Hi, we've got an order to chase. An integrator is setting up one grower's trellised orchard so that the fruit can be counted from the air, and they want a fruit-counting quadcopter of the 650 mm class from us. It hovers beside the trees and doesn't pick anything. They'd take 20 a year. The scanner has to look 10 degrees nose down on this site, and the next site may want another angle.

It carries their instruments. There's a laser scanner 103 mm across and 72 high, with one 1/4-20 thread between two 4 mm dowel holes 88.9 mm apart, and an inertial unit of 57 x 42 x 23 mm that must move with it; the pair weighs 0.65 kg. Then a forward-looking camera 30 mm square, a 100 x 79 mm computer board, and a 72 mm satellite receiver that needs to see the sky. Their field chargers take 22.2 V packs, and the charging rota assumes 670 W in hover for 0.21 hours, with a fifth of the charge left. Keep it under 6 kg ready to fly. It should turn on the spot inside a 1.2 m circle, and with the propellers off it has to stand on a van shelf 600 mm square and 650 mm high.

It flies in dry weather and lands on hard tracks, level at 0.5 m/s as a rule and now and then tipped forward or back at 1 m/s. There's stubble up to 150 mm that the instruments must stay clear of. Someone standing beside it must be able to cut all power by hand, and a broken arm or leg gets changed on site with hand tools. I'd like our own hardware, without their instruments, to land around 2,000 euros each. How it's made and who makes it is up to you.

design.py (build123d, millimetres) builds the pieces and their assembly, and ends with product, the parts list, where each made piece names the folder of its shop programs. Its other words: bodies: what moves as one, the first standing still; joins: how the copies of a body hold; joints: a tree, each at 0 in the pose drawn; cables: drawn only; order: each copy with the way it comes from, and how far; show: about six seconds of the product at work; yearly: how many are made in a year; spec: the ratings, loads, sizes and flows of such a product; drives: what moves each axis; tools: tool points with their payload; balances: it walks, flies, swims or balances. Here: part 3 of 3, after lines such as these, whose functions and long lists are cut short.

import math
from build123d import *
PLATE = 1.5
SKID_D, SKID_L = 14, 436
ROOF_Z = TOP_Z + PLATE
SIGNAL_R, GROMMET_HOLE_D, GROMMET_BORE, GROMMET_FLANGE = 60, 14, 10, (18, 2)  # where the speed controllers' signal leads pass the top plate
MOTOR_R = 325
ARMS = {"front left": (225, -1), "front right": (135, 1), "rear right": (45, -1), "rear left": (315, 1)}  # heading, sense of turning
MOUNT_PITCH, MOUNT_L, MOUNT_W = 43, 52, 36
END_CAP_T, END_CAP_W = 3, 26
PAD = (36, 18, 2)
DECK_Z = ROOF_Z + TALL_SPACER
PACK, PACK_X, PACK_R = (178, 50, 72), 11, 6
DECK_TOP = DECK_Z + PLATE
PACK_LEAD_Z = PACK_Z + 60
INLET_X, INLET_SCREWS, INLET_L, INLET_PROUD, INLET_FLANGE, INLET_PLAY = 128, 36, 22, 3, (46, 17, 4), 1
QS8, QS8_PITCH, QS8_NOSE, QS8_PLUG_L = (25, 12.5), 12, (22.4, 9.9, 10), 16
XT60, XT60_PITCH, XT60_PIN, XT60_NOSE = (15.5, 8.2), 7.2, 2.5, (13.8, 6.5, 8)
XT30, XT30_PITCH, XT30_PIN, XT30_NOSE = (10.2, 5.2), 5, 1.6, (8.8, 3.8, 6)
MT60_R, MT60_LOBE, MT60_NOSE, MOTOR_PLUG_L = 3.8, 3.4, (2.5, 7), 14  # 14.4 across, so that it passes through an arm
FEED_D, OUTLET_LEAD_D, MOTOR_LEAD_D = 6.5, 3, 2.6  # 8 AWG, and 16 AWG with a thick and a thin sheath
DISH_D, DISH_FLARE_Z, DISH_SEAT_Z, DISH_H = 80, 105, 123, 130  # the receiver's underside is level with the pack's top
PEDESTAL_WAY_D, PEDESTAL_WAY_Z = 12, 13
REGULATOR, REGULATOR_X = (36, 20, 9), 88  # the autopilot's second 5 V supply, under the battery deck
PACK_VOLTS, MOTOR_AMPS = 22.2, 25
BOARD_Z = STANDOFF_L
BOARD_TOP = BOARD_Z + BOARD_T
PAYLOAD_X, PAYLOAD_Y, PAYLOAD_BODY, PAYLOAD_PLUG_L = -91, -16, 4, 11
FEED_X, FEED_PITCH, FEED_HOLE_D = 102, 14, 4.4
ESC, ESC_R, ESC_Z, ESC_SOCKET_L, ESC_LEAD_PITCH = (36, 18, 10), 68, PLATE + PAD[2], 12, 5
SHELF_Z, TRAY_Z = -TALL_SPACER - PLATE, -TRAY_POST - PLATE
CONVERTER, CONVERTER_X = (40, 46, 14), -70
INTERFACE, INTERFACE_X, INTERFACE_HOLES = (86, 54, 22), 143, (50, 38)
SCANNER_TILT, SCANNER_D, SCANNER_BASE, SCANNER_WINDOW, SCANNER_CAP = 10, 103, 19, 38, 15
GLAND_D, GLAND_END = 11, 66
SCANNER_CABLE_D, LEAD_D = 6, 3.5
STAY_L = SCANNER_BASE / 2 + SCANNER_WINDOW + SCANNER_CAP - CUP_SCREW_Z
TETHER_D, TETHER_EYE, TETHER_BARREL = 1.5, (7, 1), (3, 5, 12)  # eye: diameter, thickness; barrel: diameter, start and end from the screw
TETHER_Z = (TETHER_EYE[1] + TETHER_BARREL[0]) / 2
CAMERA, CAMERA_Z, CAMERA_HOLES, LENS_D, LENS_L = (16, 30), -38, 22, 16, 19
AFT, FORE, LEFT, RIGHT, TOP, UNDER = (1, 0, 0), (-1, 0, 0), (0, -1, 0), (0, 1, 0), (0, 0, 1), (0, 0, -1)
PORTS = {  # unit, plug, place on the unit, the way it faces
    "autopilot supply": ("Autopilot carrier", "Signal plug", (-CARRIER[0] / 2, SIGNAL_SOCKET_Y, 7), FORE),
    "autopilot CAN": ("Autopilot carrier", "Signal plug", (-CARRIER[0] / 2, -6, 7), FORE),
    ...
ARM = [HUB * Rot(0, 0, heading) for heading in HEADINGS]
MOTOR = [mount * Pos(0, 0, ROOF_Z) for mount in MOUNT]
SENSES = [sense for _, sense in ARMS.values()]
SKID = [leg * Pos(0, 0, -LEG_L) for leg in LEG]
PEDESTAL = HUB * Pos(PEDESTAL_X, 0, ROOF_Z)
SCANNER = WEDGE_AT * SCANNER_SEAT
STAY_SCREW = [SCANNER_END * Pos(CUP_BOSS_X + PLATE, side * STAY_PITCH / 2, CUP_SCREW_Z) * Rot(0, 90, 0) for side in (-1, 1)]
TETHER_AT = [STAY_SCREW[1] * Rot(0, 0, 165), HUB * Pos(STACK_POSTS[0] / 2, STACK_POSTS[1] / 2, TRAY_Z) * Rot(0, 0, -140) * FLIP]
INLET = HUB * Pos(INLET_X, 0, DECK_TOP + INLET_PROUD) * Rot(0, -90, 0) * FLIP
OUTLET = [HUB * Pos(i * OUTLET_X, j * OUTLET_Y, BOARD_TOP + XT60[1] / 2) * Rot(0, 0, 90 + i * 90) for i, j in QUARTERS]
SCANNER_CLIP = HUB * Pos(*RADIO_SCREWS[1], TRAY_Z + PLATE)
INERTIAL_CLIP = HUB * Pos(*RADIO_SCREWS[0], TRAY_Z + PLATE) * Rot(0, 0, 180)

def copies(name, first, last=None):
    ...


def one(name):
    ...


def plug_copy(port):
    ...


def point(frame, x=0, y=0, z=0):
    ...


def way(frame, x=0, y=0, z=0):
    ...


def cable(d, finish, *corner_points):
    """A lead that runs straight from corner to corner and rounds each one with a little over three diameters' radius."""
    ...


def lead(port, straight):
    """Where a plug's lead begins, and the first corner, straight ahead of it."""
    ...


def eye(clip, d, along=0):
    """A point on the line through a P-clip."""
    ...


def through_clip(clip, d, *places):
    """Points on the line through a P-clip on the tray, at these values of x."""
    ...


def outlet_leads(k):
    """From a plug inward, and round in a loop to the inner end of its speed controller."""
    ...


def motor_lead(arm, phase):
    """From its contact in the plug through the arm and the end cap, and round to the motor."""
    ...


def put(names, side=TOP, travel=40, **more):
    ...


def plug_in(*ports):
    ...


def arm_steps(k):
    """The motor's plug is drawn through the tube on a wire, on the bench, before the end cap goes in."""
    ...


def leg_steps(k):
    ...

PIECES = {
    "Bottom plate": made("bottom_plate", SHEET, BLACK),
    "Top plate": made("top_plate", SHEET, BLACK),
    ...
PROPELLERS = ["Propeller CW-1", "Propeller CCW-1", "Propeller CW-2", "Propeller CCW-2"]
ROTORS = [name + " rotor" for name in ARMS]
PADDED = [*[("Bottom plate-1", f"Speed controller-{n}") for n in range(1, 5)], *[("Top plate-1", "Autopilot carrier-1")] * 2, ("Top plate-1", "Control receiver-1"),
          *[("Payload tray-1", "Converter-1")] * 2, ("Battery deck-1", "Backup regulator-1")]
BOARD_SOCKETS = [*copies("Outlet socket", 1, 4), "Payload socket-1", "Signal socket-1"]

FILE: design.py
JOINS = [
    *[[f"Arm end cap-{n}", f"Arm tube-{n}", "glue"] for n in range(1, 5)],  # a bead of silicone, which is cut to change a motor
    *[[f"Skid plug-{n}", f"Skid tube-{(n + 1) // 2}", "press"] for n in range(1, 5)],
    *[join for k in range(16) for join in ([f"Arm clamp-{k + 1}", f"Arm tube-{k % 8 // 2 + 1}", "clamp"], [f"Clamp pin-{k + 1}", f"Arm clamp-{k + 1}", "press"])],
    *[join for n in (1, 2) for join in (
        [f"Leg socket-{n}", f"Leg strut-{n}", "clamp"], [f"Skid tee-{n}", f"Leg strut-{n}", "glue"], [f"Skid tee-{n}", f"Skid tube-{n}", "glue"],
        [f"Leg pin-{3 * n - 2}", f"Skid tee-{n}", "press"], [f"Leg pin-{3 * n - 1}", f"Skid tee-{n}", "press"], [f"Leg pin-{3 * n}", f"Leg socket-{n}", "press"],
        [f"Dowel-{n}", "Scanner wedge-1", "glue"], [f"Inertial pin-{n}", "Inertial mount-1", "press"], [f"Foot nut-{n}", "Bottom plate-1", "press"])],
    ["Inertial mount-1", "Scanner cap-1", "clamp"], *[[grommet, "Top plate-1", "snap"] for grommet in copies("Grommet", 1, 4)],
    *[[f"Standoff-{k + 1}", "Bottom plate-1" if k < 4 else "Computer deck-1", "press"] for k in range(8)],
    *[[f"Limiter-{k + 1}", "Scanner wedge-1" if k < 4 else "Camera bracket-1", "press"] for k in range(6)], ["Scanner limiter-1", "Scanner wedge-1", "press"],
    *[[strap, held, "tie"] for strap in copies("Battery strap", 1, 2) for held in ("Battery-1", "Battery deck-1")],  # drawn tight through its ring and closed by hook and loop
    *[[insert, "Receiver pedestal-1", "press"] for insert in copies("Insert", 1, 4)],  # knurled and melted in
    *[[f"Foam pad-{k + 1}", side, "glue"] for k, pair in enumerate(PADDED) for side in pair],  # double-sided tape, peeled off to change a unit
    ["Battery pad-1", "Battery deck-1", "glue"],
    ["Balance plug-1", "Battery-1", "glue"],  # its lead is part of the pack, soldered to the cells and taped
    *[[socket, "Power board-1", "solder"] for socket in BOARD_SOCKETS],
    ["Battery plug-1", "Battery inlet-1", "press"], ["Payload plug-1", "Payload socket-1", "press"],
    *[[f"Outlet plug-{n}", f"Outlet socket-{n}", "press"] for n in range(1, 5)],
    *[[f"Motor plug-{n}", f"Speed controller-{n}", "press"] for n in range(1, 5)],
    *[[plug_copy(name), one(port[0]), "press"] for name, port in PORTS.items()],
]

# Rails
#   22.2 V, 30 to 35 A in hover, 107 A at full thrust: pack > QS8 plug on the deck (the hard disconnect) > 8 AWG pair, soldered into the power board > shunt
#     > four motor outlets, unfused since the aircraft can't fly on three; a 5 A fuse for the payload outlet, 1 A for the 5 V regulator
#   12 V, 5 A: converter, from the fused outlet > computer (2.1 A), scanner interface and scanner (0.7 A), data radio (0.5 A)
#   5 V, 2 A: power board's regulator, or the backup one, fed from the pack's socket through its own 1 A fuse > autopilot carrier > cube (by its 80-way socket), satellite receiver, control receiver
#   5 V, USB: computer > camera, inertial unit
# Drives and sensors (a sheathed lead of several cores is drawn as one cable
#   each motor (25 A peak): its 45 A speed controller, by three 16 AWG leads inside the arm and an MT60 plug; no brake, no encoder
#   each speed controller: 16 AWG pair and XT60 plug from its outlet, pulse-width lead from the autopilot; it has no low-voltage cut-off
#   current and voltage sense: power board > autopilot, in the six-way supply lead; a flight pack has no cut-out of its own:
#     the autopilot lands at 21 V, and only the payload's converter shuts off, at 18 V
#   arming switch and compass: in the satellite receiver, CAN lead; kill channel: control receiver; either one stops all four speed controllers
#   scanner: own cable to its interface, Ethernet on to the computer; autopilot: serial lead to the computer; fan: on the computer's own board
POLES = ((-1, "red silicone"), (1, "black silicone"))
LOOP_R = MOTOR_R + MOUNT_L / 2 + END_CAP_T + 9
UNDER_SHELF = TRAY_Z + 12
INLET_UNDER, REGULATOR_UNDER = DECK_TOP + INLET_PROUD - INLET_L, DECK_Z - PAD[2] - REGULATOR[2]
CONVERTER_TOP, CONVERTER_BACK = TRAY_Z + PLATE + PAD[2] + CONVERTER[2], CONVERTER_X + CONVERTER[0] / 2
CABLES = [
    *[cable(FEED_D, finish, (PACK_X + PACK[0] / 2, pole * QS8_PITCH / 2, PACK_LEAD_Z), (INLET_X, pole * QS8_PITCH / 2, PACK_LEAD_Z), point(INLET, QS8_PLUG_L, -pole * QS8_PITCH / 2)) for pole, finish in POLES],
    *[cable(FEED_D, finish, point(INLET, -INLET_L, -pole * QS8_PITCH / 2), *[(x, pole * FEED_PITCH / 2, BOARD_TOP + FEED_D / 2) for x in (INLET_X, FEED_X)]) for pole, finish in POLES],
    *[lead for k in range(4) for lead in outlet_leads(k)],
    *[motor_lead(arm, phase) for arm in ARM for phase in (-1, 0, 1)],
    *[cable(1.6, "white plastic", *lead(name, 8), point(arm, SIGNAL_R, 0, ROOF_Z + 9), point(arm, SIGNAL_R, 0, ESC_Z + ESC[2])) for name, arm in zip(ARMS, ARM)],
    cable(3, "red plastic", *lead("board signal", 23), lead("autopilot supply", 19)[0]),
    *[cable(1.6, finish, (INLET_X, pole * 11, INLET_UNDER), (INLET_X, pole * 11, INLET_UNDER - 8), (REGULATOR_X + 12, pole * 5, INLET_UNDER - 8), (REGULATOR_X + 12, pole * 5, REGULATOR_UNDER)) for pole, finish in POLES],
    cable(2, "white plastic", *lead("autopilot backup", 28), (78, 4, REGULATOR_UNDER)),
    cable(TETHER_D, "black plastic", *[point(TETHER_AT[0], r, 0, TETHER_Z) for r in (TETHER_BARREL[2], 75)], *[point(TETHER_AT[1], r, 0, TETHER_Z) for r in (22, TETHER_BARREL[2])]),  # nylon-coated wire rope
    cable(3, "black plastic", point(PEDESTAL, z=DISH_SEAT_Z), point(PEDESTAL, z=PEDESTAL_WAY_Z), point(PEDESTAL, 36, 0, PEDESTAL_WAY_Z), *lead("autopilot CAN", 12)[::-1]),
    *[cable(1.2, finish, *[p + Vector(core * 2.5, 0, 0) for p in lead("receiver", 14) + lead("autopilot radio", 10)[::-1]]) for core, finish in (*POLES, (0, "white plastic"))],
    cable(2, "white plastic", *lead("autopilot serial", 12), (74, -30, ROOF_Z + 2), (74, -30, -6), *lead("computer serial", 24.5)[::-1]),
    *[cable(2.4, finish, *[(x, PAYLOAD_Y + pole * XT30_PITCH / 2, z) for x, z in (
        (PAYLOAD_X, BOARD_Z - PAYLOAD_BODY - PAYLOAD_PLUG_L), (PAYLOAD_X, -24), (CONVERTER_X - 6, CONVERTER_TOP + 16), (CONVERTER_X - 6, CONVERTER_TOP))]) for pole, finish in POLES],
    cable(LEAD_D, "black plastic", (CONVERTER_BACK, -7, UNDER_SHELF), (-22, -7, UNDER_SHELF), (10, -31, UNDER_SHELF), (72.5, -31, UNDER_SHELF), *lead("computer supply", 18)[::-1]),
    cable(LEAD_D, "black plastic", (CONVERTER_BACK, -17, UNDER_SHELF), (-34, -17, UNDER_SHELF), (-4, -44, UNDER_SHELF), (55, -44, UNDER_SHELF), (55, -44, TRAY_Z - 64), *lead("radio supply", 16)[::-1]),
    cable(LEAD_D, "red plastic", (CONVERTER_BACK, 0, UNDER_SHELF), (90, 0, UNDER_SHELF), (90, -10, -12), *lead("interface supply", 23.5)[::-1]),
    cable(LEAD_D, "black plastic", *lead("camera", 12), (-90, 0, CAMERA_Z + 10), *lead("computer camera", 12)[::-1]),
    cable(LEAD_D, "black plastic", *lead("inertial", 37), eye(STAY_SCREW[0], LEAD_D, -STAY_L), *through_clip(INERTIAL_CLIP, LEAD_D, 14, 72.5), *lead("computer inertial", 20)[::-1]),
    cable(LEAD_D, "black plastic", *lead("computer radio", 19.5), (72, 43, TRAY_Z + 14), (72, 43, TRAY_Z - 64), *lead("radio data", 18)[::-1]),
    cable(SCANNER_CABLE_D, "dark grey plastic", point(SCANNER, GLAND_END, 0, -SCANNER_BASE / 2), point(SCANNER, GLAND_END + 20, 0, -SCANNER_BASE / 2),
          *through_clip(SCANNER_CLIP, SCANNER_CABLE_D, 18, INTERFACE_X - INTERFACE[0] / 2)),
    cable(4, "white plastic", *lead("computer scanner", 20), (108, 12, -24), *lead("interface data", 34)[::-1]),
]

# Each plug is on its lead, and goes in with the unit that the lead belongs to; here it has a step of its own
ORDER = [
    *[step for k in range(4) for step in arm_steps(k)],
    *[leg_steps(k) for k in range(2)],
    *[{"group": f"stack post {n}", "steps": [{"put": [f"Computer spacer-{n}"]}, put(f"Stud-{n}", TOP, 20), put(f"Stud-{n + 4}", UNDER, 20)]} for n in range(1, 5)],
    {"group": "board", "steps": [{"put": ["Power board-1"]}, put([*copies("Outlet socket", 1, 4), "Signal socket-1"]), put("Payload socket-1", UNDER)]},
    {"group": "camera", "steps": [{"put": ["Camera bracket-1"]}, put(copies("Limiter", 5, 6), UNDER, 60), put("Camera-1", FORE), put("Camera lens-1", FORE, 10), put(copies("Camera screw", 1, 4), AFT, 15), *plug_in("camera")]},
    {"group": "pedestal", "steps": [{"put": ["Receiver pedestal-1"]}, put(copies("Insert", 1, 4), UNDER, 10), put("Satellite receiver-1"), put(copies("Receiver screw", 1, 3), UNDER, 130)]},
    {"group": "top plate", "steps": [{"put": ["Top plate-1"]}, put(copies("Grommet", 1, 4), TOP, 10), put(copies("Hub sleeve", 1, 8), UNDER), put(copies("Sleeve screw", 1, 8), TOP, 15),
                                     put(copies("Deck spacer", 1, 4)), put(copies("Deck screw", 1, 4), UNDER, 15), put("@pedestal"), put(copies("Bracket screw", 1, 4), UNDER, 15)]},
    {"group": "deck", "steps": [{"put": ["Battery deck-1"]}, put("Battery pad-1"), put("Foam pad-10", UNDER)]},
    {"group": "autopilot", "steps": [{"put": ["Autopilot carrier-1"]}, put("Autopilot cube-1"), put(copies("Cube screw", 1, 4), UNDER, 20)]},
    {"group": "computer board", "steps": [{"put": ["Computer-1"]}, put("Computer cooler-1"), put(copies("Cooler screw", 1, 4), UNDER, 10)]},
    {"group": "computer", "steps": [{"put": ["Computer deck-1"]}, put(copies("Standoff", 5, 8), UNDER, 10), put("@computer board"), put(copies("Computer screw", 1, 4)),
                                    *plug_in(*[name for name, port in PORTS.items() if port[0] == "Computer"])]},
    {"group": "inertial", "steps": [{"put": ["Inertial mount-1"]}, put(copies("Inertial pin", 1, 2), way(SCANNER, z=-1), 10), put("Inertial unit-1", way(SCANNER, z=-1)),
                                    put(copies("Inertial screw", 1, 4), way(SCANNER, z=1), 20), *plug_in("inertial")]},
    {"group": "scanner", "steps": [
        {"put": ["Scanner wedge-1"]}, put(copies("Dowel", 1, 2), way(SCANNER, z=-1), 15), put(copies("Limiter", 1, 4), UNDER, 50), put("Scanner limiter-1", way(SCANNER, z=1)),
        put(copies("Scanner post", 1, 4)), put(copies("Wedge screw", 1, 4), UNDER, 50),
        put(["Scanner base-1", "Scanner window-1", "Scanner cap-1"], way(SCANNER, z=-1)), put("Scanner screw-1", way(SCANNER, z=1), 70),
        put("@inertial", way(SCANNER, z=-1)), put("Inertial stay-1", way(SCANNER, 1), 15), put("Tether eye-1", way(SCANNER, 1), 15), put("Stay screw-1", way(SCANNER, 1), 15), put("Band screw-1", way(SCANNER, 1), 20),
        put("Lead clip-2", way(SCANNER, 1), 15), put("Clip screw-3", way(SCANNER, 1), 15)]},
    {"group": "tray", "steps": [
        {"put": ["Payload tray-1"]}, put("Scanner interface-1"), put(copies("Unit screw", 1, 4), UNDER, 15), put("Data radio-1", UNDER), put(copies("Unit screw", 5, 6), TOP, 30),
        put("@scanner", UNDER), put(copies("Post screw", 1, 4), TOP, 15), put(["Cable clip-1", "Lead clip-1"]), put(copies("Clip screw", 1, 2)),
        put(copies("Foam pad", 8, 9)), put("Converter-1"), *plug_in("radio supply", "radio data", "interface supply", "interface data")]},
    {"put": ["Bottom plate-1"]}, put(copies("Standoff", 1, 4), UNDER, 10), put(copies("Foot nut", 1, 2), TOP, 10),
    *[step for n in range(1, 5) for step in (put(f"@stack post {n}", UNDER), put(f"Hub tie-{n}"), put(f"Hub tie-{n + 4}"), put(f"Tie screw-{n}", UNDER, 15),
                                             put(f"Tray post-{n}", UNDER), put(f"Tray screw-{n}", TOP, 15))],
    put("@board"), put(copies("Board screw", 1, 4), TOP, 15), put(copies("Foam pad", 1, 4)), put(copies("Speed controller", 1, 4)),
    *[put(f"Outlet plug-{k + 1}", way(outlet, 1), XT60_NOSE[2] + 2) for k, outlet in enumerate(OUTLET)],
    *[step for k, arm in enumerate(ARM) for step in (put(f"@arm {k + 1}"), put(copies("Hub bolt", 4 * k + 1, 4 * k + 4), UNDER, 25), put(f"Motor plug-{k + 1}", way(arm, 1), MT60_NOSE[1] + 2))],
    put("@top plate"), put(copies("Plate screw", 1, 24), TOP, 15),
    put("@leg 1", UNDER), put(copies("Leg bolt", 1, 4), UNDER, 20), put("@leg 2", UNDER), put(copies("Leg bolt", 5, 8), UNDER, 20),
    put("@camera", UNDER), put(copies("Foot screw", 1, 2), UNDER, 60),
    put(copies("Foam pad", 5, 7), TOP, 60), put("@autopilot", TOP, 60), put("Control receiver-1", TOP, 60),
    *plug_in("board signal", *[name for name, port in PORTS.items() if port[0] in ("Autopilot carrier", "Control receiver")]),
    put("@deck"), put(copies("Deck screw", 5, 8), TOP, 15), put("Battery inlet-1", UNDER, 15), put(copies("Inlet screw", 1, 2), TOP, 15), put("Backup regulator-1", UNDER, 15),
    put("@computer", UNDER, 80), put(copies("Tray spacer", 1, 4), UNDER), put("@tray", UNDER, 60), put("Tether eye-2", UNDER, 15), put(copies("Tray screw", 5, 12), UNDER, 15),
    {"put": ["Payload plug-1"], "path": [[0, 0, -XT30_NOSE[2] - 2], [-80, -60, 0]]},
    put(["Battery-1", "Balance plug-1"]), {"put": copies("Battery strap", 1, 2), "in_place": "threaded"}, put("Battery plug-1", TOP, 12),
    put(PROPELLERS), put(copies("Propeller plate", 1, 4)), put(copies("Propeller screw", 1, 8), TOP, 15),
]

FLIGHT = [(1, (1, 1, 1, 1)), (1.5, (4, 4, 4, 4)), (1, (2, 2, 3, 3)), (1, (2, 3, 3, 2)), (1, (3, 2, 3, 2)), (1, (1, 1, 1, 1))]

product = {
    "name": "Orchard fruit-counting quadcopter",
    "yearly": 20,
    "pieces": PIECES,
    "bodies": {"frame": ["Bottom plate-1"], **{rotor: [f"Motor bell-{k + 1}", PROPELLERS[k], f"Propeller plate-{k + 1}", *copies("Propeller screw", 2 * k + 1, 2 * k + 2)] for k, rotor in enumerate(ROTORS)}},
    "joins": JOINS,
    "joints": [{"name": rotor, "type": "hinge", "on": "frame", "moves": rotor, "at": list(motor.position), "axis": [0, 0, sense]} for rotor, motor, sense in zip(ROTORS, MOTOR, SENSES)],
    # Direct drive at 0.024 N m an ampere: 19 A rated, 25 A peak; hover asks 0.25 N m at 4500 rpm, full thrust 0.5 N m at 6400 rpm.
    "drives": [{"joint": rotor, "by": [f"Motor base-{k + 1}", f"Motor bell-{k + 1}"], "rated": 0.45, "peak": 0.58, "speed": 6900 * 6, "brake": False} for k, rotor in enumerate(ROTORS)],
    "tools": [{"on": "Scanner wedge-1", "at": list(SCANNER.position), "payload_kg": 0.65}],
    "balances": True,
    "cables": CABLES,
    "order": ORDER,
    "show": [{"move": {rotor: 360 * sum(turns[k] for _, turns in FLIGHT[:n + 1]) for k, rotor in enumerate(ROTORS)}, "seconds": seconds, "steady": True} for n, (seconds, _) in enumerate(FLIGHT)],
    "spec": {
        "grams": 4500,
        "volts": PACK_VOLTS, "watts": 670, "run_hours": 0.21,  # in hover, on 80% of the pack
        "loads": [{"on": PROPELLERS[0], "newtons": 25, "way": [0, 0, 1]},  # full thrust, the same on all four
                  {"on": "Skid tee-1", "newtons": 290, "way": [0, 0, 1], "at": list(SKID[0].position)},  # a level landing on hard ground at 0.5 m/s, the same on both
                  {"on": "Skid tube-1", "newtons": 110, "way": [0, 0, 1], "at": list(point(SKID[0], SKID_L / 2))},  # a pitched one on the skids' ends at 1 m/s
                  {"on": "Battery inlet-1", "newtons": 50, "way": [0, 0, -1]}],  # the pack is plugged in
    },
}
